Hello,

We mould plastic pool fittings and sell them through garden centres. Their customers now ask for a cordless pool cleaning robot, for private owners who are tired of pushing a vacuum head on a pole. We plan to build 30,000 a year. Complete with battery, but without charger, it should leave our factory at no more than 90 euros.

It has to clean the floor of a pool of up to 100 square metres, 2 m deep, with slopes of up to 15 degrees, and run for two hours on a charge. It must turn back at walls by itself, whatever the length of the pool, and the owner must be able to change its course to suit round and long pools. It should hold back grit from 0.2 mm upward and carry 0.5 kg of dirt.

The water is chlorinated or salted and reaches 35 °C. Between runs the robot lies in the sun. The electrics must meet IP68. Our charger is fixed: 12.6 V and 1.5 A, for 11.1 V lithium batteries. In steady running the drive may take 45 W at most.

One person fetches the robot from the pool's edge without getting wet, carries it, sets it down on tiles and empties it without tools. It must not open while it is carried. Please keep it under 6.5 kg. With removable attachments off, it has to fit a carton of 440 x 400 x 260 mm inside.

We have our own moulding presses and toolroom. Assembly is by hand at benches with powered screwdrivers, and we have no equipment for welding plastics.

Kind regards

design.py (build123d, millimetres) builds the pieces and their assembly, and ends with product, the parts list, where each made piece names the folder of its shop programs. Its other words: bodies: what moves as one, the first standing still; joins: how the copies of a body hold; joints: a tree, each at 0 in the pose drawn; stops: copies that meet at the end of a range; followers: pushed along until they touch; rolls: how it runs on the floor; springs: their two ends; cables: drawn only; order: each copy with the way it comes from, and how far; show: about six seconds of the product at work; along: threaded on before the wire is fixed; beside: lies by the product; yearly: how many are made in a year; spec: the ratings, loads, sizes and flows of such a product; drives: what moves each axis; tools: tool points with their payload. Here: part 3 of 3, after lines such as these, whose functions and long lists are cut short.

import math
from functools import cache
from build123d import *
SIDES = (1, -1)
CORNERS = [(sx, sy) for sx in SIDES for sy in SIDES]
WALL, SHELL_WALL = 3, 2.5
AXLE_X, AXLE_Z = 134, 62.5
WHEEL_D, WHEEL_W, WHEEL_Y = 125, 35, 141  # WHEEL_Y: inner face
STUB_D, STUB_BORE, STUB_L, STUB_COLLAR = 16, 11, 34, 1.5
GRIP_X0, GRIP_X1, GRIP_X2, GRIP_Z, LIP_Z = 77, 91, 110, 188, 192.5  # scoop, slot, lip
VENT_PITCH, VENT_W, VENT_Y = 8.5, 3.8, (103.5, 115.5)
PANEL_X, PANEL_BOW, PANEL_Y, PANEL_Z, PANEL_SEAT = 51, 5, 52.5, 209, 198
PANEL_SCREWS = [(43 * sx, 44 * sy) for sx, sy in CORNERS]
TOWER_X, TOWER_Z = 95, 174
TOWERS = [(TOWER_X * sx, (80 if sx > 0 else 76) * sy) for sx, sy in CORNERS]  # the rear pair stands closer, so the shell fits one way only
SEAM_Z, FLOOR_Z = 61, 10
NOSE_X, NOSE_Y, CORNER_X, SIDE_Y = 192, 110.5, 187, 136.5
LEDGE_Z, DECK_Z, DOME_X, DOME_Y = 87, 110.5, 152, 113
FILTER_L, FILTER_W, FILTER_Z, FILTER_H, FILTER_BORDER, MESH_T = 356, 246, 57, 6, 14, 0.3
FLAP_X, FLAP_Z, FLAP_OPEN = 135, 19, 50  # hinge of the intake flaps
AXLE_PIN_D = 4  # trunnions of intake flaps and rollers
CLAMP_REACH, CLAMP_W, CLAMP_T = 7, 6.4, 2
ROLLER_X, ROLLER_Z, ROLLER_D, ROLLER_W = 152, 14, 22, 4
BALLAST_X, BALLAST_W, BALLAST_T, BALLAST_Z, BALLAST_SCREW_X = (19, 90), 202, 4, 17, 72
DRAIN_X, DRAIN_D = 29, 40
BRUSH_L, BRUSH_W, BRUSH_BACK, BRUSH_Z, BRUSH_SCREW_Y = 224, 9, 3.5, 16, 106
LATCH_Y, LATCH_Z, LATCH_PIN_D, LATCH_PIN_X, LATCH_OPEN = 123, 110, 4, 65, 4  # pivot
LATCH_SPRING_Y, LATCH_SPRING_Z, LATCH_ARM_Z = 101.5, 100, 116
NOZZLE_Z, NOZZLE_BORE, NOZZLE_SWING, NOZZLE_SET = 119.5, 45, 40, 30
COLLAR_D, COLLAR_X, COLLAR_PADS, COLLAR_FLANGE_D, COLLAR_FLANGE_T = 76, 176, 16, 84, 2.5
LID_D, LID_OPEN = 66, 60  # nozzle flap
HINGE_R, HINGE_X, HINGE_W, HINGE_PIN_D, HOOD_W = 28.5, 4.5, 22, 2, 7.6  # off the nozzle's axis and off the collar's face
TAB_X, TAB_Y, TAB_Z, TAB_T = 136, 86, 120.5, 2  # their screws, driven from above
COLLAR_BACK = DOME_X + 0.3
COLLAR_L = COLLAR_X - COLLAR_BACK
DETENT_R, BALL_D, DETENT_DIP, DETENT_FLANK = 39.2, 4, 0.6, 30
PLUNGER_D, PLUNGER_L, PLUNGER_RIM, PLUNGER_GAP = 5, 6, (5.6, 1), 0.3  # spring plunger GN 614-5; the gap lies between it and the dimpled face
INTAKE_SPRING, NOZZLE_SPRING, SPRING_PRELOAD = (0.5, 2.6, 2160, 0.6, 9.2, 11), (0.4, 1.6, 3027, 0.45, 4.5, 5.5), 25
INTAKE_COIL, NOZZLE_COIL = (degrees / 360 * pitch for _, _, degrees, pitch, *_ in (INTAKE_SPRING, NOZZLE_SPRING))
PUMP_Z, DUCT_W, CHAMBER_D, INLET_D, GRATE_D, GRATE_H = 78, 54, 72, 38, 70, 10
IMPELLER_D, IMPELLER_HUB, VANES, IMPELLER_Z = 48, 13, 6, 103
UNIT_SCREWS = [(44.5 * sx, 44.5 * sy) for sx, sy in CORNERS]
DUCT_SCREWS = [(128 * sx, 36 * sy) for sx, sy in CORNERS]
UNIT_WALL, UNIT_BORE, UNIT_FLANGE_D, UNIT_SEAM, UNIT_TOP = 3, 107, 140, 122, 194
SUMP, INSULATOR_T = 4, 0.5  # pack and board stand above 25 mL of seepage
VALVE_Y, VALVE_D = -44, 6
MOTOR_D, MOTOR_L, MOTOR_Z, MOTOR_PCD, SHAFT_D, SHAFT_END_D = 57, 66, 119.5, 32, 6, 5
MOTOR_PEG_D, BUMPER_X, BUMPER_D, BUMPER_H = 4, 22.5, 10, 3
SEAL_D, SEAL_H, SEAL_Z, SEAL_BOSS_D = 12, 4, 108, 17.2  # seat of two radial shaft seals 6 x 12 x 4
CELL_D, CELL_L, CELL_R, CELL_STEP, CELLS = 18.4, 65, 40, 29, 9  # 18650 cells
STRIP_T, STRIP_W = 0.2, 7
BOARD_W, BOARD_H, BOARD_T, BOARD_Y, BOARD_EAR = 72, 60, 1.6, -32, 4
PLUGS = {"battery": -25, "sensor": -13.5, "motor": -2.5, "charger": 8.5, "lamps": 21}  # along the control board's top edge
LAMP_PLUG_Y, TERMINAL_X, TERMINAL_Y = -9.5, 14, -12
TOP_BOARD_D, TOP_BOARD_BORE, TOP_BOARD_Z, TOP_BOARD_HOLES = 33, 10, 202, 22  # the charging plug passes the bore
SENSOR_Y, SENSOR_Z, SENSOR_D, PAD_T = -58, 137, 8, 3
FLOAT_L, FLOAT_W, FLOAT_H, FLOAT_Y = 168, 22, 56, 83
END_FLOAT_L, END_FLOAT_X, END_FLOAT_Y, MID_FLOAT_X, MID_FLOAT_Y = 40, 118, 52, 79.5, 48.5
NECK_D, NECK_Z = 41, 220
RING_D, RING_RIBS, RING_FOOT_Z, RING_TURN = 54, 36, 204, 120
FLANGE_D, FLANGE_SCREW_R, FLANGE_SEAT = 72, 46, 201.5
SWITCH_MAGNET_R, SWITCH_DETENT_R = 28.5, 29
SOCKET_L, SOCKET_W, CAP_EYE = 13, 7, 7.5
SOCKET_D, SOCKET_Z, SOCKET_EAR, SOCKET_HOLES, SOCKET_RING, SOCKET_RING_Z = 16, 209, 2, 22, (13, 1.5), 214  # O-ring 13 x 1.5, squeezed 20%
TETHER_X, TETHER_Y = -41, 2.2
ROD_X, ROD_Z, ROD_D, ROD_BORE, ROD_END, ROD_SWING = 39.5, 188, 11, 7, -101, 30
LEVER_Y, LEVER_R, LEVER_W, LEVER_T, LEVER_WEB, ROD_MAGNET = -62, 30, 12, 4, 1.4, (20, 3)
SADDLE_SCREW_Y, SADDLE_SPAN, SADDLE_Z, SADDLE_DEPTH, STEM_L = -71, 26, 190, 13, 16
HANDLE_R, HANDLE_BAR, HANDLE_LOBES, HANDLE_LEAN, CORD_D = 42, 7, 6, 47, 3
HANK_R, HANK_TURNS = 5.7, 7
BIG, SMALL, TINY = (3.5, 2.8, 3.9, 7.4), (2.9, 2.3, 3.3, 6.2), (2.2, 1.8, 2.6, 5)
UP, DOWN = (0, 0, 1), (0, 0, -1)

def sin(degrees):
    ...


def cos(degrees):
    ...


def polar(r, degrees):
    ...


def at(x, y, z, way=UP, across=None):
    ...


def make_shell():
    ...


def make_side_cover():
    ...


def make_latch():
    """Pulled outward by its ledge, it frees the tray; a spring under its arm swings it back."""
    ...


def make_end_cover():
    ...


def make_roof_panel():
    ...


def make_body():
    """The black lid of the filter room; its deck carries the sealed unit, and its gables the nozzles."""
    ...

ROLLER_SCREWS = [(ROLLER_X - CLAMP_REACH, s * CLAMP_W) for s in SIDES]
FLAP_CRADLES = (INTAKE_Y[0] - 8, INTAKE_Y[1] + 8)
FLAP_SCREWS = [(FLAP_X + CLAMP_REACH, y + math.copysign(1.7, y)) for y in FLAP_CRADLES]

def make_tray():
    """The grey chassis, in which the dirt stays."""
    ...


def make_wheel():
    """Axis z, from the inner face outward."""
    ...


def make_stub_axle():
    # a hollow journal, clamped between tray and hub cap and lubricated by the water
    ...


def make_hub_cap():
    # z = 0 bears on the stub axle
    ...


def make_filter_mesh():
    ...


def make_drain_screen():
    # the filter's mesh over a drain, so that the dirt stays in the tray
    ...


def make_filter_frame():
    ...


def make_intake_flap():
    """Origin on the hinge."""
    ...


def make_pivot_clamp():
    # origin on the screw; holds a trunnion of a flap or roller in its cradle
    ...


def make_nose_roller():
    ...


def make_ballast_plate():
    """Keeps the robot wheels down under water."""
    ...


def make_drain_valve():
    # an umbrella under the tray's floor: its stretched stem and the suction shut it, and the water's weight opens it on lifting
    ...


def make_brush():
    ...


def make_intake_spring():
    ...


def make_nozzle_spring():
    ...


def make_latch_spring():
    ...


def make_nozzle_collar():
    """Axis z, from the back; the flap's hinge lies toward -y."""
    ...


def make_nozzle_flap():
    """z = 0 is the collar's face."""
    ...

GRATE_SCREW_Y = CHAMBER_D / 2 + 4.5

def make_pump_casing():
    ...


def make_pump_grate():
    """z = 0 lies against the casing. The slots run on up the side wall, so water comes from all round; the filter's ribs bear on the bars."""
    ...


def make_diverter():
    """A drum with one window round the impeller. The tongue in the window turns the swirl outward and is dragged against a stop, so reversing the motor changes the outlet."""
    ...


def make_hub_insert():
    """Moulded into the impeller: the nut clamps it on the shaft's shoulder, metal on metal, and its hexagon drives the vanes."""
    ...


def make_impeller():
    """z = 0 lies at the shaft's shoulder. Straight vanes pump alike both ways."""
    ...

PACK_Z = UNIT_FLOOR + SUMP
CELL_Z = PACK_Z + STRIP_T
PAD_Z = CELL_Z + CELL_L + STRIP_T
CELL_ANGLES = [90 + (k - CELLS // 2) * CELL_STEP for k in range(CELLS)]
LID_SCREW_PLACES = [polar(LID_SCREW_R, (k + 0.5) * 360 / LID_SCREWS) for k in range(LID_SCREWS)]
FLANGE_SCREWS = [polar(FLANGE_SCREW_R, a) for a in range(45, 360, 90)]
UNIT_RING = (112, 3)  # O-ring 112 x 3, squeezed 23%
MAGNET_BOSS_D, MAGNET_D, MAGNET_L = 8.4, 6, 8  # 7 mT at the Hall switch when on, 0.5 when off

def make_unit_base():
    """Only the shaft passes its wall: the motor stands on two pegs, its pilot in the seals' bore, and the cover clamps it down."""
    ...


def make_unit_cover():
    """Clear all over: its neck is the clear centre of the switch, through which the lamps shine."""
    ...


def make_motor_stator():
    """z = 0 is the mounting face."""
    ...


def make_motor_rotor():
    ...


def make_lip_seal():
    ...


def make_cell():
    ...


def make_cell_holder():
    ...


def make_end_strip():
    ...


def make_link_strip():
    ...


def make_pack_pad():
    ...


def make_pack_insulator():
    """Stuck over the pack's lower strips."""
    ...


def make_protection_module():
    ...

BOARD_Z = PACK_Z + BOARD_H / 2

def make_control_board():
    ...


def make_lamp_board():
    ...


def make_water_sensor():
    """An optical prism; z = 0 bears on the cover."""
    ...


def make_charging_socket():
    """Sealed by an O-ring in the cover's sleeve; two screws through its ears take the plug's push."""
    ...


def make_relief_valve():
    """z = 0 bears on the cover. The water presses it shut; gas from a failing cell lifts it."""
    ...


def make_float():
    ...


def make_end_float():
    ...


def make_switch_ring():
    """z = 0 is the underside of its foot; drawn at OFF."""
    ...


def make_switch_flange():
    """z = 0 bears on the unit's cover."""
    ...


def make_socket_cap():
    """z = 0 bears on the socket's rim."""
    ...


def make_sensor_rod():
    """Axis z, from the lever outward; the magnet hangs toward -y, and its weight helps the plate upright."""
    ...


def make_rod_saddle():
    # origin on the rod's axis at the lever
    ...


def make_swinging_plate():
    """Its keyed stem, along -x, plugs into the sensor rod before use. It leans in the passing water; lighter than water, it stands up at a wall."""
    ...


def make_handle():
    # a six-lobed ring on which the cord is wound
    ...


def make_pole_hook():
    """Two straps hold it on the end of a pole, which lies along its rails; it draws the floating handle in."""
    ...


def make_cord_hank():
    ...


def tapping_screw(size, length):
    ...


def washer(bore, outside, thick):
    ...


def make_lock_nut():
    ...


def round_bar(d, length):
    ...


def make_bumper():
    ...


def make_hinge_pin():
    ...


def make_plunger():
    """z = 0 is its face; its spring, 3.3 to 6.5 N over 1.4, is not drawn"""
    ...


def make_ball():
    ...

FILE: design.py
def o_ring(bore, cord):
    with BuildPart() as ring:
        Torus((bore + cord) / 2, cord / 2)
    return ring.part


# ---------------------------------------------------------------- places

ENDS = [Rot(0, 0, 0), Rot(0, 0, 180)]  # front and rear, or left and right
WHEELS = {"front left": (1, 1), "front right": (1, -1), "rear left": (-1, 1), "rear right": (-1, -1)}
on_axles = lambda y: [at(sx * AXLE_X, sy * y, AXLE_Z, (0, sy, 0), (1, 0, 0)) for sx, sy in WHEELS.values()]
NOZZLE_SETS = (NOZZLE_SET, 0)
NOZZLES = [end * at(COLLAR_BACK, 0, NOZZLE_Z, (1, 0, 0), (0, 1, 0)) * Rot(0, 0, turn) for end, turn in zip(ENDS, NOZZLE_SETS)]
HINGES = [nozzle * Pos(0, -HINGE_R, COLLAR_L + HINGE_X) for nozzle in NOZZLES]
NOZZLE_BALL_X, SWITCH_BALL_Z = COLLAR_BACK + DETENT_DIP - BALL_D / 2, RING_FOOT_Z + DETENT_DIP - BALL_D / 2
INTAKE_SPRING_AT = at(FLAP_X, FLAP_CRADLES[1] - 3.7 - INTAKE_COIL, FLAP_Z, (0, 1, 0), (cos(-115), 0, sin(-115)))
NOZZLE_SPRING_AT = at(NOZZLE_COIL / 2, 0, 0, (-1, 0, 0), UP)
CLAMP_PLACES = [end * p for end in ENDS for p in [*(at(x, y, FLAP_Z + AXLE_PIN_D / 2 + 0.2) for x, y in FLAP_SCREWS), *(at(x, y, ROLLER_Z - AXLE_PIN_D / 2 - 0.2, DOWN, (-1, 0, 0)) for x, y in ROLLER_SCREWS)]]
ROD_AT = at(ROD_X, LEVER_Y, ROD_Z, (0, -1, 0), (1, 0, 0))
BOARD_AT = at(0, BOARD_Y, BOARD_Z, (0, -1, 0), (1, 0, 0))
HANDLE_UP, HANDLE_FACE = Vector(-sin(HANDLE_LEAN), 0, cos(HANDLE_LEAN)), Vector(cos(HANDLE_LEAN), 0, sin(HANDLE_LEAN))
HANDLE_AT = at(*(Vector(GRIP_X2, 5, LIP_Z) - HANDLE_FACE * (HANK_R + CORD_D / 2 - 0.2) + HANDLE_UP * 12), HANDLE_FACE, (0, 1, 0)) * Rot(0, 0, -4)
HANK_AT = HANDLE_AT * Rot(0, 0, 180 / HANDLE_LOBES)
cell_up = lambda k: k // 3 != 1

if __name__ == "__main__":
    wheel, stub_axle, hub_cap, side_cover, end_cover, latch = make_wheel(), make_stub_axle(), make_hub_cap(), make_side_cover(), make_end_cover(), make_latch()
    intake_flap, intake_spring, pivot_clamp, nose_roller, ballast_plate = make_intake_flap(), make_intake_spring(), make_pivot_clamp(), make_nose_roller(), make_ballast_plate()
    collar, nozzle_flap, nozzle_spring, latch_spring, plunger = make_nozzle_collar(), make_nozzle_flap(), make_nozzle_spring(), make_latch_spring(), make_plunger()
    drain_valve, lip_seal, cell, cell_holder, end_strip, link_strip = make_drain_valve(), make_lip_seal(), make_cell(), make_cell_holder(), make_end_strip(), make_link_strip()
    foam, end_foam, ball, hinge_pin = make_float(), make_end_float(), make_ball(), make_hinge_pin()
    housing_screw, axle_screw, ballast_screw = tapping_screw(BIG, 13), tapping_screw(BIG, 38), tapping_screw(BIG, 9.5)
    small_screw, board_screw = tapping_screw(SMALL, 9.5), tapping_screw(TINY, 6.5)
    ballast_washer, drain_screen, bumper = washer(5.3, 10, 1), make_drain_screen(), make_bumper()
    hook_strap = washer(33, 39, 16)  # rolled up
    assembly = Compound(children=[
        Location() * make_tray(),  # Tray-1
        *[place * wheel for place in on_axles(WHEEL_Y)],  # Wheel
        *[place * stub_axle for place in on_axles(SIDE_Y - 0.2)],  # Stub axle
        *[place * hub_cap for place in on_axles(SIDE_Y - 0.2 + STUB_L)],  # Hub cap
        *[at(sx * AXLE_X, sy * (SIDE_Y - WALL - 0.35), AXLE_Z, (0, -sy, 0)) * axle_screw for sx, sy in WHEELS.values()],  # Axle screw
        *[end * Pos(FLAP_X, 0, FLAP_Z) * intake_flap for end in ENDS],  # Intake flap
        *[end * INTAKE_SPRING_AT * intake_spring for end in ENDS],  # Intake spring
        *[end * at(ROLLER_X, 0, ROLLER_Z, (0, 1, 0)) * nose_roller for end in ENDS],  # Nose roller
        *[place * pivot_clamp for place in CLAMP_PLACES],  # Pivot clamp
        *[place * Pos(0, 0, CLAMP_T) * small_screw for place in CLAMP_PLACES],  # Small screw
        *[end * Pos(BALLAST_SCREW_X, 0, BALLAST_Z) * ballast_plate for end in ENDS],  # Ballast plate
        *[end * Pos(BALLAST_SCREW_X, 0, BALLAST_Z + BALLAST_T) * ballast_washer for end in ENDS],  # Ballast washer
        *[end * Pos(BALLAST_SCREW_X, 0, BALLAST_Z + BALLAST_T + 1) * ballast_screw for end in ENDS],  # Ballast screw
        *[end * Pos(DRAIN_X, 0, FLOOR_Z) * drain_valve for end in ENDS],  # Drain valve
        *[end * Pos(0, 0, BRUSH_Z + WALL) * drain_screen for end in ENDS],  # Drain screen
        Pos(0, 0, BRUSH_Z) * make_brush(),  # Brush-1
        *[end * at(0, BRUSH_SCREW_Y, BRUSH_Z - BRUSH_BACK, DOWN) * small_screw for end in ENDS],  # Small screw
        Pos(0, 0, FILTER_Z) * make_filter_frame(),  # Filter frame-1
        Pos(0, 0, FILTER_Z) * make_filter_mesh(),  # Filter mesh-1
        Location() * make_body(),  # Body-1
        *[place * collar for place in NOZZLES],  # Nozzle collar
        *[place * Pos(0, 0, COLLAR_L) * nozzle_flap for place in NOZZLES],  # Nozzle flap
        *[place * at(-14, 0, 0, (1, 0, 0)) * hinge_pin for place in HINGES],  # Hinge pin
        *[place * NOZZLE_SPRING_AT * nozzle_spring for place in HINGES],  # Nozzle spring
        *[end * Pos(NOZZLE_BALL_X, DETENT_R, NOZZLE_Z) * ball for end in ENDS],  # Detent ball
        *[end * at(COLLAR_BACK - PLUNGER_GAP, DETENT_R, NOZZLE_Z, (1, 0, 0)) * plunger for end in ENDS],  # Detent plunger
        *[end * end_cover for end in ENDS],  # End cover
        *[end * Pos(TAB_X, s * TAB_Y, TAB_Z + TAB_T + 0.03) * small_screw for end in ENDS for s in SIDES],  # Small screw
        Location() * make_pump_casing(),  # Pump casing-1
        *[at(x, y, DECK_Z - 2 * WALL, DOWN) * housing_screw for x, y in UNIT_SCREWS + DUCT_SCREWS],  # Housing screw
        Pos(0, 0, PUMP_Z) * make_pump_grate(),  # Pump grate-1
        *[end * at(0, GRATE_SCREW_Y, PUMP_Z - 2, DOWN) * small_screw for end in ENDS],  # Small screw
        Pos(0, 0, PUMP_Z + WALL + 0.1) * make_diverter(),  # Diverter-1
        Pos(0, 0, IMPELLER_Z) * make_impeller(),  # Impeller-1
        Pos(0, 0, IMPELLER_Z) * make_hub_insert(),  # Hub insert-1
        at(0, 0, IMPELLER_Z - IMPELLER_HUB, DOWN) * make_lock_nut(),  # Impeller nut-1
        Location() * make_unit_base(),  # Unit base-1
        *[Pos(0, 0, SEAL_Z + k * SEAL_H) * lip_seal for k in range(2)],  # Lip seal
        Pos(0, 0, MOTOR_Z) * make_motor_stator(),  # Motor stator-1
        Pos(0, 0, MOTOR_Z) * make_motor_rotor(),  # Motor rotor-1
        *[end * at(BUMPER_X, 0, MOTOR_Z + MOTOR_L, DOWN) * bumper for end in ENDS],  # Motor bumper
        *[at(*polar(CELL_R, a), CELL_Z + CELL_L * (not cell_up(k)), UP if cell_up(k) else DOWN) * cell for k, a in enumerate(CELL_ANGLES)],  # Cell
        *[Pos(0, 0, CELL_Z + z) * cell_holder for z in (7, CELL_L - 15)],  # Cell holder
        *[Pos(0, 0, z) * Rot(0, 0, k * CELL_STEP) * end_strip for z, k in ((PACK_Z, 3), (PAD_Z - STRIP_T, -3))],  # End strip
        *[Pos(0, 0, z) * Rot(0, 0, k * CELL_STEP) * link_strip for z, k in ((PACK_Z, -1.5), (PAD_Z - STRIP_T, 1.5))],  # Link strip
        Pos(0, 0, PAD_Z) * make_pack_pad(),  # Pack pad-1
        Pos(0, 0, PACK_Z - INSULATOR_T) * make_pack_insulator(),  # Pack insulator-1
        Pos(0, CELL_R - 2, PAD_Z + PAD_T) * make_protection_module(),  # Protection module-1
        BOARD_AT * make_control_board(),  # Control board-1
        Pos(0, 0, UNIT_SEAM - 1.15) * o_ring(*UNIT_RING),  # Unit seal-1
        Location() * make_unit_cover(),  # Unit cover-1
        *[Pos(x, y, UNIT_SEAM + 3.5) * housing_screw for x, y in LID_SCREW_PLACES],  # Housing screw
        Pos(0, 0, SOCKET_Z) * make_charging_socket(),  # Charging socket-1
        Pos(0, 0, SOCKET_RING_Z) * o_ring(*SOCKET_RING),  # Socket seal-1
        Pos(0, VALVE_Y, UNIT_TOP) * make_relief_valve(),  # Relief valve-1
        Pos(0, 0, NECK_Z + 2) * make_socket_cap(),  # Socket cap-1
        at(0, SENSOR_Y, SENSOR_Z, (0, -1, 0)) * make_water_sensor(),  # Water sensor-1
        Pos(0, 0, TOP_BOARD_Z) * make_lamp_board(),  # Lamp board-1
        *[end * at(TOP_BOARD_HOLES / 2, 0, TOP_BOARD_Z, DOWN) * board_screw for end in ENDS],  # Board screw
        *[end * at(0, SOCKET_HOLES / 2, SOCKET_Z, DOWN) * board_screw for end in ENDS],  # Board screw
        Pos(-SWITCH_DETENT_R, 0, SWITCH_BALL_Z) * ball,  # Detent ball-3
        Pos(-SWITCH_DETENT_R, 0, RING_FOOT_Z - PLUNGER_GAP) * plunger,  # Detent plunger-3
        Pos(0, 0, RING_FOOT_Z) * make_switch_ring(),  # Switch ring-1
        Pos(*polar(SWITCH_MAGNET_R, -RING_TURN / 2), RING_FOOT_Z - MAGNET_L) * round_bar(MAGNET_D, MAGNET_L),  # Switch magnet-1
        Pos(0, 0, FLANGE_SEAT) * make_switch_flange(),  # Switch flange-1
        *[Pos(x, y, FLANGE_SEAT + 2) * small_screw for x, y in FLANGE_SCREWS],  # Small screw
        *[end * Pos(0, FLOAT_Y, DECK_Z) * foam for end in ENDS],  # Float
        *[Pos(sx * END_FLOAT_X, sy * END_FLOAT_Y, DECK_Z) * end_foam for sx, sy in CORNERS],  # End float
        *[Pos(sx * MID_FLOAT_X, sy * MID_FLOAT_Y, DECK_Z) * Rot(0, 0, 90) * end_foam for sx, sy in CORNERS],  # End float
        Location() * make_shell(),  # Shell-1
        *[at(x, y, TOWER_Z - WALL, DOWN) * housing_screw for x, y in TOWERS],  # Housing screw
        Location() * make_roof_panel(),  # Roof panel-1
        *[at(x, y, PANEL_SEAT - SHELL_WALL, DOWN) * small_screw for x, y in PANEL_SCREWS],  # Small screw
        ROD_AT * make_sensor_rod(),  # Sensor rod-1
        ROD_AT * Pos(0, -LEVER_R, -LEVER_WEB - ROD_MAGNET[1]) * round_bar(*ROD_MAGNET),  # Rod magnet-1
        Pos(ROD_X, LEVER_Y, ROD_Z) * make_rod_saddle(),  # Rod saddle-1
        *[at(ROD_X + s * SADDLE_SPAN / 2, SADDLE_SCREW_Y, SADDLE_Z - WALL, DOWN) * small_screw for s in SIDES],  # Small screw
        *[end * Pos(0, LATCH_SPRING_Y, LATCH_SPRING_Z) * latch_spring for end in ENDS],  # Latch spring
        *[end * latch for end in ENDS],  # Latch
        *[end * side_cover for end in ENDS],  # Side cover
        HANDLE_AT * make_handle(),  # Handle-1
        HANK_AT * make_cord_hank(),  # Cord-1
        Pos(-NOSE_X - 4, -60, 0) * make_swinging_plate(),  # Swinging plate-1
        Pos(-NOSE_X - 63, -64, 0) * Rot(0, 0, 90) * make_pole_hook(),  # Pole hook-1
        *[Pos(-NOSE_X - 33, s * 95, 0) * hook_strap for s in SIDES],  # Hook strap
    ])


def copies(name, *numbers):
    """copies("Cell", 9) gives all nine; copies("Cell", 4, 6) the fourth to the sixth."""
    first, last = (1, *numbers)[-2:]
    return [f"{name}-{k}" for k in range(first, last + 1)]


def made(name, material, finish, **more):
    return {name: {"folder": name.lower().replace(" ", "_"), "material": material, "finish": finish, **more}}


def put(names, way=None, travel=30, **more):
    return {"put": [names] if isinstance(names, str) else names, **({"from": list(way), "travel": travel} if way else {}), **more}


def point(place, *p):
    return list((place * Pos(*p)).position)


def way(place, *v):
    return list((place * Pos(*v)).position - place.position)


def spring_tips(place, wire, r, degrees, pitch, first, last):
    return point(place, r, -first, 0), point(place, *(Vector(*polar(r, degrees), pitch * degrees / 360) + Vector(*polar(last, degrees + 90))))


BLUE, BLACK, SMOKE, GREY, PALE, WHITE = "#16479c plastic", "#1a1a1d plastic", "#2c3034 plastic", "#b4bcbe plastic", "#c9cfd0 plastic", "#eceef2 plastic"
STAINLESS = {"material": "stainless steel 316", "finish": "stainless steel"}
MOTOR = "DC motor 57 x 66, 12 V 45 W, 1800 rpm, two ball bearings, stainless shaft, two dowel holes"
PLUNGER = "spring plunger GN 614-5, acetal sleeve, stainless ball and spring"
NOSES = list(enumerate(("front", "rear"), 1))
FLANKS = list(enumerate(("left", "right"), 1))
out = lambda k: 1 if k == 1 else -1
BRUSH_SCREWS, COVER_SCREWS, GRATE_SCREWS, SWITCH_SCREWS, ROOF_SCREWS, SADDLE_SCREWS = (copies("Small screw", *n) for n in ((9, 10), (11, 14), (15, 16), (17, 20), (21, 24), (25, 26)))
CASING_SCREWS, UNIT_COVER_SCREWS, SHELL_SCREWS = (copies("Housing screw", *n) for n in ((1, 8), (9, 16), (17, 20)))

pieces = {
    # the filter's "fabric" is polyester mesh; the "foam" of floats and pad is closed-cell polypropylene
    # "UV" marks a UV-stabilised grade, for parts that lie in the sun
    **made("Shell", "ASA", BLUE), **made("Side cover", "PC UV", SMOKE), **made("End cover", "PC UV", SMOKE), **made("Roof panel", "PC UV", SMOKE), **made("Latch", "ASA", BLUE),
    **made("Body", "ABS UV", BLACK), **made("Tray", "ABS UV", GREY), **made("Wheel", "PP-GF30 UV", BLACK), **made("Stub axle", "acetal (POM)", GREY), **made("Hub cap", "ASA", "#1c62c8 plastic"),
    **made("Filter frame", "PP", WHITE), **made("Filter mesh", "fabric", "#d5d9dc fabric"), **made("Intake flap", "PP", PALE), **made("Pivot clamp", "acetal (POM)", PALE),
    **made("Nose roller", "acetal (POM)", BLACK), **made("Ballast plate", "stainless steel 304", "black paint"), **made("Drain screen", "fabric", "#d5d9dc fabric"), **made("Drain valve", "silicone", "grey rubber"),
    **made("Nozzle collar", "ASA", BLUE), **made("Nozzle flap", "ASA", PALE), **made("Pump casing", "ABS", BLACK), **made("Pump grate", "PP", GREY),
    **made("Diverter", "acetal (POM)", WHITE), **made("Impeller", "PP-GF30", "#1c62c8 plastic"), **made("Unit base", "PC-ABS", GREY), **made("Unit cover", "PC UV", "clear"),
    **made("Cell holder", "PC-ABS V0", BLACK), **made("Pack pad", "foam", "black foam"), **made("Pack insulator", "PET", BLACK), **made("Hub insert", "sintered stainless steel", "stainless steel"),
    **made("End strip", "steel DC01", "steel"), **made("Link strip", "steel DC01", "steel"),  # bought as nickel-plated coil, so no coat is listed
    **made("Control board", "FR4", "green"), **made("Lamp board", "FR4", "white"), **made("Float", "foam", "black foam"), **made("End float", "foam", "black foam"),
    **made("Switch ring", "ASA", BLUE), **made("Switch flange", "ASA", BLUE), **made("Socket cap", "rubber EPDM", "black rubber"),
    **made("Sensor rod", "ABS", BLACK), **made("Rod saddle", "ABS", BLACK), **made("Swinging plate", "PP UV", SMOKE), **made("Handle", "PP UV", "#1558b0 plastic"),
    **made("Pole hook", "PP UV", BLUE), "Hook strap": {"bought": "hook-and-loop strap 16 x 200, polyester", "material": "fabric", "finish": "black fabric", "grams": 3},
    **{k: v for name in ("Intake spring", "Nozzle spring", "Latch spring") for k, v in made(name, "stainless steel 316", "stainless steel", flexible=True).items()},  # spring-hard wire, EN 10270-3 1.4401
    "Motor stator": {"bought": MOTOR, "material": "steel", "finish": "zinc steel", "grams": 500},
    "Motor rotor": {"bought": MOTOR, **STAINLESS, "grams": 280, "threads": [{"male": True, "d": 4, "pitch": 0.7, "from": [0, 0, IMPELLER_Z - MOTOR_Z - 12.6], "to": [0, 0, IMPELLER_Z - MOTOR_Z - 19.6]}]},
    "Lip seal": {"bought": "radial shaft seal 6 x 12 x 4, FKM, stainless spring", "material": "rubber FKM", "finish": "brown rubber", "grams": 1},
    "Unit seal": {"bought": "ORING 112x3", "material": "rubber EPDM", "finish": "black rubber"},
    "Socket seal": {"bought": "ORING 13x1.5", "material": "rubber EPDM", "finish": "black rubber"}, "Motor bumper": {"bought": "FOOT 10x3"},
    "Relief valve": {"bought": "push-in pressure relief valve for a 6 mm hole, opens at 0.5 bar, IP68", "material": "rubber EPDM", "finish": "black rubber", "grams": 0.5},
    "Cell": {"bought": "lithium-ion 18650, 3.7 V 2600 mAh, in a nickel-plated steel can", "material": "steel DC01", "finish": "#5a9bd8 plastic", "grams": 45},
    "Protection module": {"bought": "3S lithium protection board 50 x 16, 12.6 V 10 A, with balancing and thermistor, cuts off at 60 C, on charge at 45 C", "material": "FR4", "finish": "green plastic", "grams": 4},
    "Charging socket": {"bought": "sealed two-pole charging socket 12.6 V 2 A, IP68", "material": "PBT-GF30", "finish": BLACK, "grams": 2},
    "Water sensor": {"bought": "optical prism water sensor 5 V, 8 mm, IP68", "material": "PC", "finish": "clear", "grams": 2},
    "Brush": {"bought": "strip brush 224 x 9 x 16, nylon bristles", "material": "PA6", "finish": WHITE, "grams": 14},
    "Cord": {"bought": "floating braided polypropylene cord, UV-stabilised, 3 mm x 3 m", "material": "fabric", "finish": "white fabric", "grams": 12, "flexible": True},
    "Switch magnet": {"bought": "MAGNET 6x8"}, "Rod magnet": {"bought": "MAGNET 20x3"},  # both epoxy-coated against the water
    "Detent ball": {"bought": PLUNGER, **STAINLESS, "grams": 0.3}, "Detent plunger": {"bought": PLUNGER, "material": "acetal (POM)", "finish": "blue plastic", "grams": 0.1},
    "Impeller nut": {"bought": "ISO10511 M4", **STAINLESS},
    "Hinge pin": {"bought": "half-length grooved pin 2 x 28, ISO 8745", **STAINLESS, "grams": 0.7},
    "Housing screw": {"bought": "TAPPING 3.5x13", **STAINLESS}, "Axle screw": {"bought": "TAPPING 3.5x38", **STAINLESS}, "Ballast screw": {"bought": "TAPPING 3.5x9.5", **STAINLESS},
    "Small screw": {"bought": "TAPPING 2.9x9.5", **STAINLESS}, "Board screw": {"bought": "TAPPING 2.2x6.5", **STAINLESS},
    "Ballast washer": {"bought": "ISO7089 M5", **STAINLESS},
}

bodies = {
    "tray": ["Tray-1"],
    "top": ["Body-1", "Shell-1", "Roof panel-1", "Pump casing-1", "Pump grate-1", "Unit base-1", "Unit cover-1", "Unit seal-1", "Motor stator-1", "Pack pad-1", "Pack insulator-1", "Protection module-1", "Control board-1",
            "Lamp board-1", "Charging socket-1", "Socket seal-1", "Relief valve-1", "Water sensor-1", "Switch flange-1", "Rod saddle-1", *copies("Cell", CELLS), *copies("End float", 8),
            *copies("Detent plunger", 3), *copies("Housing screw", 20), *copies("Small screw", 11, 26), *copies("Board screw", 4),
            *(c for name in ("End cover", "Side cover", "Lip seal", "Motor bumper", "Cell holder", "End strip", "Link strip", "Float", "Latch spring") for c in copies(name, 2))],
    **{f"{name} wheel": [f"Wheel-{k}"] for k, name in enumerate(WHEELS, 1)},
    **{body: names for k, end in NOSES for body, names in {
        f"{end} roller": [f"Nose roller-{k}"], f"{end} intake": [f"Intake flap-{k}"], f"{end} nozzle": [f"Nozzle collar-{k}", f"Hinge pin-{k}", f"Nozzle spring-{k}"],
        f"{end} flap": [f"Nozzle flap-{k}"], f"{end} detent": [f"Detent ball-{k}"]}.items()},
    **{f"{side} latch": [f"Latch-{k}"] for k, side in FLANKS},
    "impeller": ["Motor rotor-1", "Impeller-1", "Hub insert-1", "Impeller nut-1"], "diverter": ["Diverter-1"], "switch": ["Switch ring-1", "Switch magnet-1"], "switch detent": ["Detent ball-3"],
    "wall sensor": ["Sensor rod-1", "Rod magnet-1"], "cap": ["Socket cap-1"], "handle": ["Handle-1", "Cord-1"],
}


def joint(name, kind, on, at, axis, span=None, **more):
    return {"name": name, "type": kind, "on": on, "moves": name, "at": list(at), "axis": list(axis), **({"range": span} if span else {}), **more}


joints = [
    *(joint(f"{name} wheel", "hinge", "tray", (sx * AXLE_X, sy * (WHEEL_Y + WHEEL_W / 2), AXLE_Z), (0, 1, 0)) for name, (sx, sy) in WHEELS.items()),
    joint("top", "slide", "tray", (0, 0, SEAM_Z), UP, [0, 80], comes_out=True, holds_by="hand", after={"left latch": LATCH_OPEN, "right latch": LATCH_OPEN}),
    *(j for (k, end), turn, hinge in zip(NOSES, NOZZLE_SETS, HINGES) for j in (
        joint(f"{end} roller", "hinge", "tray", (out(k) * ROLLER_X, 0, ROLLER_Z), (0, 1, 0)),
        joint(f"{end} intake", "hinge", "tray", (out(k) * FLAP_X, out(k) * 36, FLAP_Z), (0, out(k), 0), [0, FLAP_OPEN]),
        joint(f"{end} nozzle", "hinge", "top", (out(k) * (DOME_X + 8), 0, NOZZLE_Z), (out(k), 0, 0), [-NOZZLE_SWING - turn, NOZZLE_SWING - turn], holds_by=[f"Detent ball-{k}", f"Nozzle collar-{k}"]),
        joint(f"{end} flap", "hinge", f"{end} nozzle", point(hinge, 0, 0, 0), way(hinge, 1, 0, 0), [0, LID_OPEN]),
        joint(f"{end} detent", "slide", "top", (out(k) * NOZZLE_BALL_X, out(k) * DETENT_R, NOZZLE_Z), (out(k), 0, 0), [-DETENT_DIP - 0.2, 0]))),
    *(joint(f"{side} latch", "hinge", "top", (0, out(k) * LATCH_Y, LATCH_Z), (out(k), 0, 0), [0, LATCH_OPEN]) for k, side in FLANKS),
    joint("impeller", "hinge", "top", (0, 0, MOTOR_Z), UP),
    joint("diverter", "hinge", "top", (0, 0, PUMP_Z + 4), UP, [0, 180], holds_by="load"),
    joint("switch", "hinge", "top", (0, 0, NECK_Z - 1), UP, [0, RING_TURN], holds_by=["Detent ball-3", "Switch ring-1"]),
    joint("switch detent", "slide", "top", (-SWITCH_DETENT_R, 0, SWITCH_BALL_Z), UP, [-DETENT_DIP - 0.2, 0]),
    joint("wall sensor", "hinge", "top", (ROD_X, SADDLE_SCREW_Y, ROD_Z), (0, 1, 0), [-ROD_SWING, ROD_SWING], holds_by="load"),
    joint("cap", "slide", "top", (0, 0, NECK_Z), UP, [0, 15], comes_out=True, holds_by=["Socket cap-1", "Unit cover-1"]),
    joint("handle", "slide", "top", point(HANDLE_AT, 0, 0, 0), HANDLE_UP, [0, 90], loose=True),
]

stops = [
    {"joint": "top", "at": 0, "between": ["Body-1", "Tray-1"]},
    *({"joint": name, "at": angle, "between": pair} for (k, end), turn in zip(NOSES, NOZZLE_SETS) for name, angle, pair in (
        (f"{end} intake", 0, [f"Intake flap-{k}", "Tray-1"]), (f"{end} intake", FLAP_OPEN, [f"Intake flap-{k}", "Tray-1"]),
        (f"{end} flap", 0, [f"Nozzle flap-{k}", f"Nozzle collar-{k}"]), (f"{end} flap", LID_OPEN, [f"Nozzle flap-{k}", f"Nozzle collar-{k}"]),
        (f"{end} nozzle", -NOZZLE_SWING - turn, [f"Nozzle collar-{k}", "Body-1"]), (f"{end} nozzle", NOZZLE_SWING - turn, [f"Nozzle collar-{k}", "Body-1"]))),
    *({"joint": f"{side} latch", "at": angle, "between": [f"Latch-{k}", "Body-1"]} for k, side in FLANKS for angle in (0, LATCH_OPEN)),
    *({"joint": name, "at": angle, "between": pair} for name, angles, pair in (
        ("diverter", (0, 180), ["Diverter-1", "Body-1"]), ("switch", (0, RING_TURN), ["Switch ring-1", "Unit cover-1"]), ("wall sensor", (-ROD_SWING, ROD_SWING), ["Sensor rod-1", "Rod saddle-1"])) for angle in angles),
]

springs = [
    *(s for (k, end), turn, hinge in zip(NOSES, ENDS, HINGES) for s in (
        dict(zip(("copy", "from", "to"), (f"Intake spring-{k}", *zip(("tray", f"{end} intake"), spring_tips(turn * INTAKE_SPRING_AT, *INTAKE_SPRING))))),
        dict(zip(("copy", "from", "to"), (f"Nozzle spring-{k}", *zip((f"{end} flap", f"{end} nozzle"), spring_tips(hinge * NOZZLE_SPRING_AT, *NOZZLE_SPRING))))))),
    *({"copy": f"Latch spring-{k}", "from": ["top", [0, out(k) * LATCH_SPRING_Y, LATCH_SPRING_Z]], "to": [f"{side} latch", [0, out(k) * LATCH_SPRING_Y, LATCH_ARM_Z]]} for k, side in FLANKS),
]

chassis_steps = [
    put("Tray-1"), put(copies("Nose roller", 2), DOWN), put([f"Pivot clamp-{k}" for k in (3, 4, 7, 8)], DOWN), put([f"Small screw-{k}" for k in (3, 4, 7, 8)], DOWN),
    put("Brush-1", DOWN), put(BRUSH_SCREWS, DOWN), put(copies("Drain valve", 2), DOWN), put(copies("Drain screen", 2), UP, 70),
    *(s for k, end in NOSES for s in ({"group": f"{end} intake", "steps": [put(f"Intake flap-{k}"), put(f"Intake spring-{k}", (0, out(k), 0), 15, turn={"at": [out(k) * FLAP_X, 0, FLAP_Z], "axis": [0, out(k), 0], "angle": 25})]}, put(f"@{end} intake", UP, 80))),
    put([f"Pivot clamp-{k}" for k in (1, 2, 5, 6)], UP, 70), put([f"Small screw-{k}" for k in (1, 2, 5, 6)], UP, 70),
    put(copies("Ballast plate", 2), UP, 70), put(copies("Ballast washer", 2), UP, 70), put(copies("Ballast screw", 2), UP, 70),
    *(s for k, (sx, sy) in enumerate(WHEELS.values(), 1) for s in (*(put(f"{name}-{k}", (0, sy, 0), 45) for name in ("Stub axle", "Wheel", "Hub cap")), put(f"Axle screw-{k}", (0, -sy, 0), 45))),
    {"group": "filter", "steps": [put("Filter mesh-1"), put("Filter frame-1", UP, 10)]}, put("@filter", UP),
]
unit_steps = [
    put("Unit base-1"), put("Lip seal-1", UP), put("Lip seal-2", UP), put(["Motor stator-1", "Motor rotor-1"], UP, 60), put(copies("Motor bumper", 2), UP, 10),
    {"group": "pack", "steps": [put(copies("Cell", CELLS)), put("Cell holder-1", DOWN), put("Cell holder-2", UP), put(["End strip-1", "Link strip-1"], DOWN, 10), put(["End strip-2", "Link strip-2"], UP, 10),
                                put("Pack insulator-1", DOWN, 10), put("Pack pad-1", UP, 10), put("Protection module-1", UP, 10)]},
    put("@pack", UP, 80), put("Control board-1", UP, 80), put("Unit seal-1", UP, 80),
    {"group": "cover", "steps": [put("Unit cover-1"), put("Water sensor-1", (0, -1, 0)), put("Relief valve-1", UP, 10),
                                 {"group": "socket", "steps": [put("Charging socket-1"), put("Socket seal-1", UP, 10)]}, put("@socket", DOWN, 100), put(copies("Board screw", 3, 4), DOWN, 100),
                                 put("Lamp board-1", DOWN, 90), put(copies("Board screw", 2), DOWN, 90)]},
    put("@cover", UP, 80), put(UNIT_COVER_SCREWS, UP), put(["Detent plunger-3", "Detent ball-3"], UP),
    {"group": "ring", "steps": [put("Switch ring-1"), put("Switch magnet-1", DOWN, 15)]}, put("@ring", UP), put("Switch flange-1", UP), put(SWITCH_SCREWS, UP), put("Socket cap-1", UP, 10),
]
order = [
    put("Body-1"),
    *(s for (k, end), hinge in zip(NOSES, HINGES) for s in (
        put([f"Detent plunger-{k}", f"Detent ball-{k}"], (out(k), 0, 0), 50),
        {"group": f"{end} nozzle", "steps": [put(f"Nozzle collar-{k}"), put(f"Nozzle spring-{k}", (out(k), 0, 0), 15), put(f"Nozzle flap-{k}", (out(k), 0, 0), 15), put(f"Hinge pin-{k}", way(hinge, 1, 0, 0), 50)]},
        put(f"@{end} nozzle", (out(k), 0, 0), 50), put(f"End cover-{k}", (out(k), 0, 0), 60), put(COVER_SCREWS[2 * k - 2:2 * k], UP, 70))),
    {"group": "unit", "steps": unit_steps}, put("@unit", UP, 100),
    {"group": "rotor", "steps": [put("Hub insert-1"), put("Impeller-1", DOWN, 20)]}, put("@rotor", DOWN, 50), put("Impeller nut-1", DOWN, 40),
    {"group": "casing", "steps": [put("Pump casing-1"), put("Diverter-1", UP, 40), put("Pump grate-1", DOWN), put(GRATE_SCREWS, DOWN)]}, put("@casing", DOWN, 60), put(CASING_SCREWS, DOWN, 60),
    put(copies("Float", 2) + copies("End float", 8), UP, 80), put(copies("Latch spring", 2), UP, 40),
    {"group": "shell", "steps": [put("Shell-1"), put("Roof panel-1", UP), put(ROOF_SCREWS, DOWN), {"group": "rod", "steps": [put("Sensor rod-1"), put("Rod magnet-1", (0, 1, 0), 10)]},
                                 put("@rod", path=[[0, 10, 0], [0, 0, -180]]), put("Rod saddle-1", DOWN, 40), put(SADDLE_SCREWS, DOWN)]},
    put("@shell", UP, 220), put(SHELL_SCREWS, DOWN, 125),
    {"group": "chassis", "steps": chassis_steps}, put("@chassis", DOWN, 110),
    *(put(f"Latch-{k}", path=[[0, 0, 6], [0, -0.5 * out(k), 0], [0, 0, 7], [0, -0.7 * out(k), 0], [0, 0, 15], [0, 66 * out(k), 0]], turn={"at": [0, out(k) * LATCH_Y, LATCH_Z], "axis": [out(k), 0, 0], "angle": LATCH_OPEN}) for k, _ in FLANKS),
    *(put(f"Side cover-{k}", (0, out(k), 0), 40) for k, _ in FLANKS),
    {"group": "handle", "steps": [put("Handle-1"), put("Cord-1", in_place="wound")]}, put("@handle", HANDLE_UP, 90), put("Swinging plate-1", (-1, 0, 0), 40),
    put("Pole hook-1", (-1, 0, 0), 40), put(copies("Hook strap", 2), (-1, 0, 0), 40),
]


def lead(d, colour, *points):
    """A wire inside the sealed unit; each point is a place and a heading."""
    return {"d": d, "finish": f"{colour} plastic", "through": [["top", list(p), list(heading)] for p, heading in points]}


def plug(name, off=0, height=2.5):
    """A contact in one of the control board's sockets; the taller ones are deeper."""
    return (PLUGS[name] + off, BOARD_Y - BOARD_T - height, PACK_Z + BOARD_H - 2 * (height - 1.5)), UP


def between_cells(k, r, z):
    return (*polar(r, (CELL_ANGLES[k - 1] + CELL_ANGLES[k]) / 2), z)


def round_pack(angle, turn):
    """On the way round the top of the pack, outside its pad and the cover's ribs."""
    return (*polar(CELL_R + 9, angle), PAD_Z + 2.5), (*polar(turn, angle + 90), 0)


LEFT, RIGHT = (0, 1, 0), (0, -1, 0)
LOW, HIGH, MODULE_Y, MODULE_Z = MOTOR_Z + MOTOR_L + 1.5, UNIT_TOP - UNIT_WALL - 1.4, CELL_R - 2, PAD_Z + PAD_T + 1.4
CAP_EYE_Z, VENT_AT = NECK_Z + 2 + CAP_EYE, sum(VENT_Y) / 2

# Rails: pack 3S3P, 11.1 V, 7.8 Ah -> protection module, 10 A -> control board J1 -> 7.5 A fuse -> VBAT. 5 V, 30 mA, from the board's regulator.
# Pump motor, 3.3 A, cut off at 6.5 A: two half bridges with current sensing -> J2 -> two 0.75 mm2 leads. Charger, 12.6 V 1.5 A: socket -> J3 -> ideal diode, 22 mV -> VBAT.
# Switch (Hall sensor) and lamps: lamp board -> five cores -> J4; off, the controller shuts both bridges. Water sensor: three cores -> J5. Wall sensor: Hall sensor on the control board.
# The leads to the unit's cover are tied in a service loop, which lies in the free room in front of the control board; it is not drawn
cables = [
    lead(1.8, "red", ((*polar(CELL_R, CELL_ANGLES[0]), PAD_Z + 0.9), (1, 0.3, 0)), *(round_pack(a, 1) for a in (-8, 15, 38)), ((24, MODULE_Y + 3, MODULE_Z + 0.7), (-1, 0.1, 0))),
    lead(1.8, "black", (between_cells(8, 41.5, CELL_Z + 0.7), UP), (between_cells(8, 48, CELL_Z + 7), UP), (between_cells(8, 48, PAD_Z - 7), UP), *(round_pack(a, -1) for a in (172, 157, 142)), ((-24, MODULE_Y + 3, MODULE_Z + 0.7), (1, 0.1, 0))),
    lead(1, "yellow", (between_cells(4, 41.5, CELL_Z + 0.5), UP), (between_cells(4, 48, CELL_Z + 7), UP), (between_cells(4, 51, PAD_Z + 2), UP), ((10, MODULE_Y + 7.3, MODULE_Z + 0.4), (-0.2, -1, -0.3))),
    lead(1, "blue", ((*polar(CELL_R, CELL_ANGLES[-1]), PAD_Z + 0.5), (0.3, 0.8, 0.6)), ((-31.5, -4, HIGH), LEFT), ((-29, 4, HIGH), (1, 1, 0)), ((-19, 18, HIGH), (0.3, 1, 0)), ((-17, MODULE_Y - 7, MODULE_Z + 0.4), (0.1, 1, -0.2))),
    lead(1, "white", ((-17, MODULE_Y + 7, MODULE_Z + 0.4), (-0.3, 1, 0)), (between_cells(5, 51, PAD_Z + 1), DOWN), (between_cells(5, 48, PAD_Z - 17), DOWN), (between_cells(5, 42, PAD_Z - 32), DOWN)),  # thermistor
    *(lead(1.8, colour, plug("battery", 2 * s, 4.5), ((PLUGS["battery"] + 2 * s, -27, LOW + 1), LEFT), ((-21 + s, -14, HIGH), (0.5, 1, 0)), ((-14 + s, -4, LOW + 1), LEFT), ((-12 + s, 12, LOW), (0.3, 1, 0)),
           ((-8 + 1.2 * s, MODULE_Y - 7, MODULE_Z + 0.8), (0.1, 1, 0))) for s, colour in ((1, "black"), (-1, "red"))),
    *(lead(1.8, colour, plug("motor", 2 * s, 4.5), ((4.5 * s, -31, LOW), (0.4 * s, 1, 0)), ((s * TERMINAL_X, TERMINAL_Y, LOW), LEFT)) for s, colour in ((1, "black"), (-1, "red"))),
    *(lead(1.2, colour, plug("charger", 1.25 * s, 3), ((5 + s, -25, HIGH), LEFT), ((8 + s, -12, HIGH + 1), (0, 1, 0.2)), ((s * 0.8, 0, TOP_BOARD_Z), UP), ((s * 0.8, 0, SOCKET_Z), UP)) for s, colour in ((1, "red"), (-1, "black"))),
    *(lead(0.9, colour, plug("lamps", 2 * k), ((16 + 1.4 * k, -27, HIGH), (-0.6, 1, 0)), ((8, -13 + 2 * k, HIGH), (-1, 0.6, 0)), ((-2 * k, LAMP_PLUG_Y, TOP_BOARD_Z - 4), UP))
      for k, colour in enumerate(("white", "orange", "blue", "black", "red"), -2)),  # pin 1 to pin 1: red 5 V, black ground, blue and orange lamps, white switch
    *(lead(0.9, colour, plug("sensor", 2 * k), ((-11 + 1.5 * k, -42, 179), (0.3, -1, 0)), ((-6 + 1.5 * k, -46.5, 168), DOWN), ((1.5 * k, -45, SENSOR_Z + 6), DOWN),
           ((1.5 * k, SENSOR_Y + 8, SENSOR_Z), RIGHT)) for k, colour in enumerate(("white", "black", "red"), -1)),
    # the cap's tether and the handle's cord; both end in stopper knots under their holes
    {"d": 1, "finish": "black fabric", "through": [
        ["top", [TETHER_X, -TETHER_Y, PANEL_Z - 5], UP], ["top", [TETHER_X + 2, -9, NECK_Z - 2], [0.6, -0.5, 1]], ["cap", [-10, -14, CAP_EYE_Z - 3], [1, 0, 0.3]], ["cap", [0, -3, CAP_EYE_Z], LEFT], ["cap", [0, 3, CAP_EYE_Z], LEFT],
        ["cap", [-7, 15, CAP_EYE_Z - 2], [-1, 0.2, -0.3]], ["top", [TETHER_X + 6, 10, NECK_Z + 1], [-1, -0.5, -0.6]], ["top", [TETHER_X, TETHER_Y, PANEL_Z - 5], DOWN]]},
    {"d": CORD_D, "finish": "white fabric", "through": [
        ["handle", point(HANK_AT, 30, HANK_TURNS * (CORD_D + 0.1) / 2, HANK_R), way(HANK_AT, 1, 0, 0)], ["top", [66, 60, 215], [-0.6, 0.8, -0.15]], ["top", [26, 92, 206], [-0.8, 0.55, -0.25]],
        ["top", [5, 106, 200], [-0.7, 0.4, -0.5]], ["top", [0, VENT_AT, 192], DOWN], ["top", [0, VENT_AT, 182], DOWN]]},
]

product = {
    "name": "Cordless pool cleaning robot",
    "yearly": 30000,
    "pieces": pieces,
    "bodies": bodies,
    "joins": [*([f"Side cover-{k}", other, "snap"] for k, _ in FLANKS for other in ("Shell-1", "Body-1")), *([f"Drain valve-{k}", "Tray-1", "snap"] for k, _ in NOSES), *([f"Hinge pin-{k}", f"Nozzle collar-{k}", "press"] for k, _ in NOSES),
              *([seal, "Unit base-1", "press"] for seal in copies("Lip seal", 2)), *([foam, "Body-1", "glue"] for foam in copies("Float", 2) + copies("End float", 8)),
              *([f"Drain screen-{k}", "Tray-1", "glue"] for k, _ in NOSES), *([bumper, "Motor stator-1", "glue"] for bumper in copies("Motor bumper", 2)),
              *([f"Detent plunger-{k}", seat, "press"] for k, seat in enumerate(("Body-1", "Body-1", "Unit cover-1"), 1)), ["Relief valve-1", "Unit cover-1", "snap"], ["Impeller-1", "Hub insert-1", "overmould"],
              *([cell, holder, "glue"] for cell in copies("Cell", CELLS) for holder in copies("Cell holder", 2)),
              # spot welds
              *([link, cell, "weld"] for link, span in (("End strip-1", (7, 9)), ("End strip-2", (1, 3)), ("Link strip-1", (1, 6)), ("Link strip-2", (4, 9))) for cell in copies("Cell", *span)),
              ["Pack pad-1", "Link strip-2", "glue"], ["Protection module-1", "Pack pad-1", "glue"], ["Pack insulator-1", "Link strip-1", "glue"], ["Water sensor-1", "Unit cover-1", "glue"],
              ["Switch magnet-1", "Switch ring-1", "glue"], ["Rod magnet-1", "Sensor rod-1", "glue"], ["Filter frame-1", "Filter mesh-1", "overmould"], ["Filter frame-1", "Tray-1", "rests"], ["Cord-1", "Handle-1", "tie"]],
    "joints": joints,
    "stops": stops,
    "springs": springs,
    "followers": [*({"joint": f"{end} detent", "between": [f"Detent ball-{k}", f"Nozzle collar-{k}"], "toward": 1} for k, end in NOSES), {"joint": "switch detent", "between": ["Detent ball-3", "Switch ring-1"], "toward": 1}],
    "drives": [{"joint": "impeller", "by": ["Motor stator-1", "Motor rotor-1"], "rated": 0.15, "peak": 0.3, "speed": 9900}],
    "rolls": {"along": [1, 0, 0], "wheels": [[f"{name} wheel", f"Wheel-{k}"] for k, name in enumerate(WHEELS, 1)]},
    "tools": [{"on": "Tray-1", "at": [0, 0, 30], "payload_kg": 0.5}],  # the dirt in the tray
    "cables": cables,
    "order": order,
    "beside": ["Swinging plate-1", "Pole hook-1", *copies("Hook strap", 2)],
    "show": [{"move": {"rear nozzle": 20, "front nozzle": -10}, "seconds": 0.6}, {"move": {"switch": RING_TURN}, "seconds": 0.5}, {"light": True, "seconds": 0.2},
             {"move": {"impeller": 360, "diverter": 180, "rear flap": 55, "front intake": 40, "rear intake": 40}, "seconds": 0.5},
             {"move": {"impeller": 2160, "roll": 250, "wall sensor": -25}, "seconds": 1.7, "steady": True},
             {"move": {"impeller": 1800, "diverter": 0, "rear flap": 0, "front flap": 55, "wall sensor": 0}, "seconds": 0.6},
             {"move": {"impeller": 0, "roll": 0, "wall sensor": 25}, "seconds": 1.7, "steady": True},
             {"move": {"front flap": 0, "front intake": 0, "rear intake": 0, "wall sensor": 0, "switch": 0, "rear nozzle": 0, "front nozzle": 0}, "seconds": 0.6}],
    "spec": {"size": [395, 357, 228], "grams": 5700, "volts": 11.1, "watts": 45, "ip": 68, "run_hours": 2,
             "flows": [{"of": "water", "bar": 0.05, "in": [0, 40, FILTER_Z + 12], "out": [x, 0, NOZZLE_Z], "open": {"diverter": turn, f"{end} flap": LID_OPEN}, "bore": 5}
                       for end, x, turn in (("front", COLLAR_X - 3, 0), ("rear", 3 - COLLAR_X, 180))]},
}
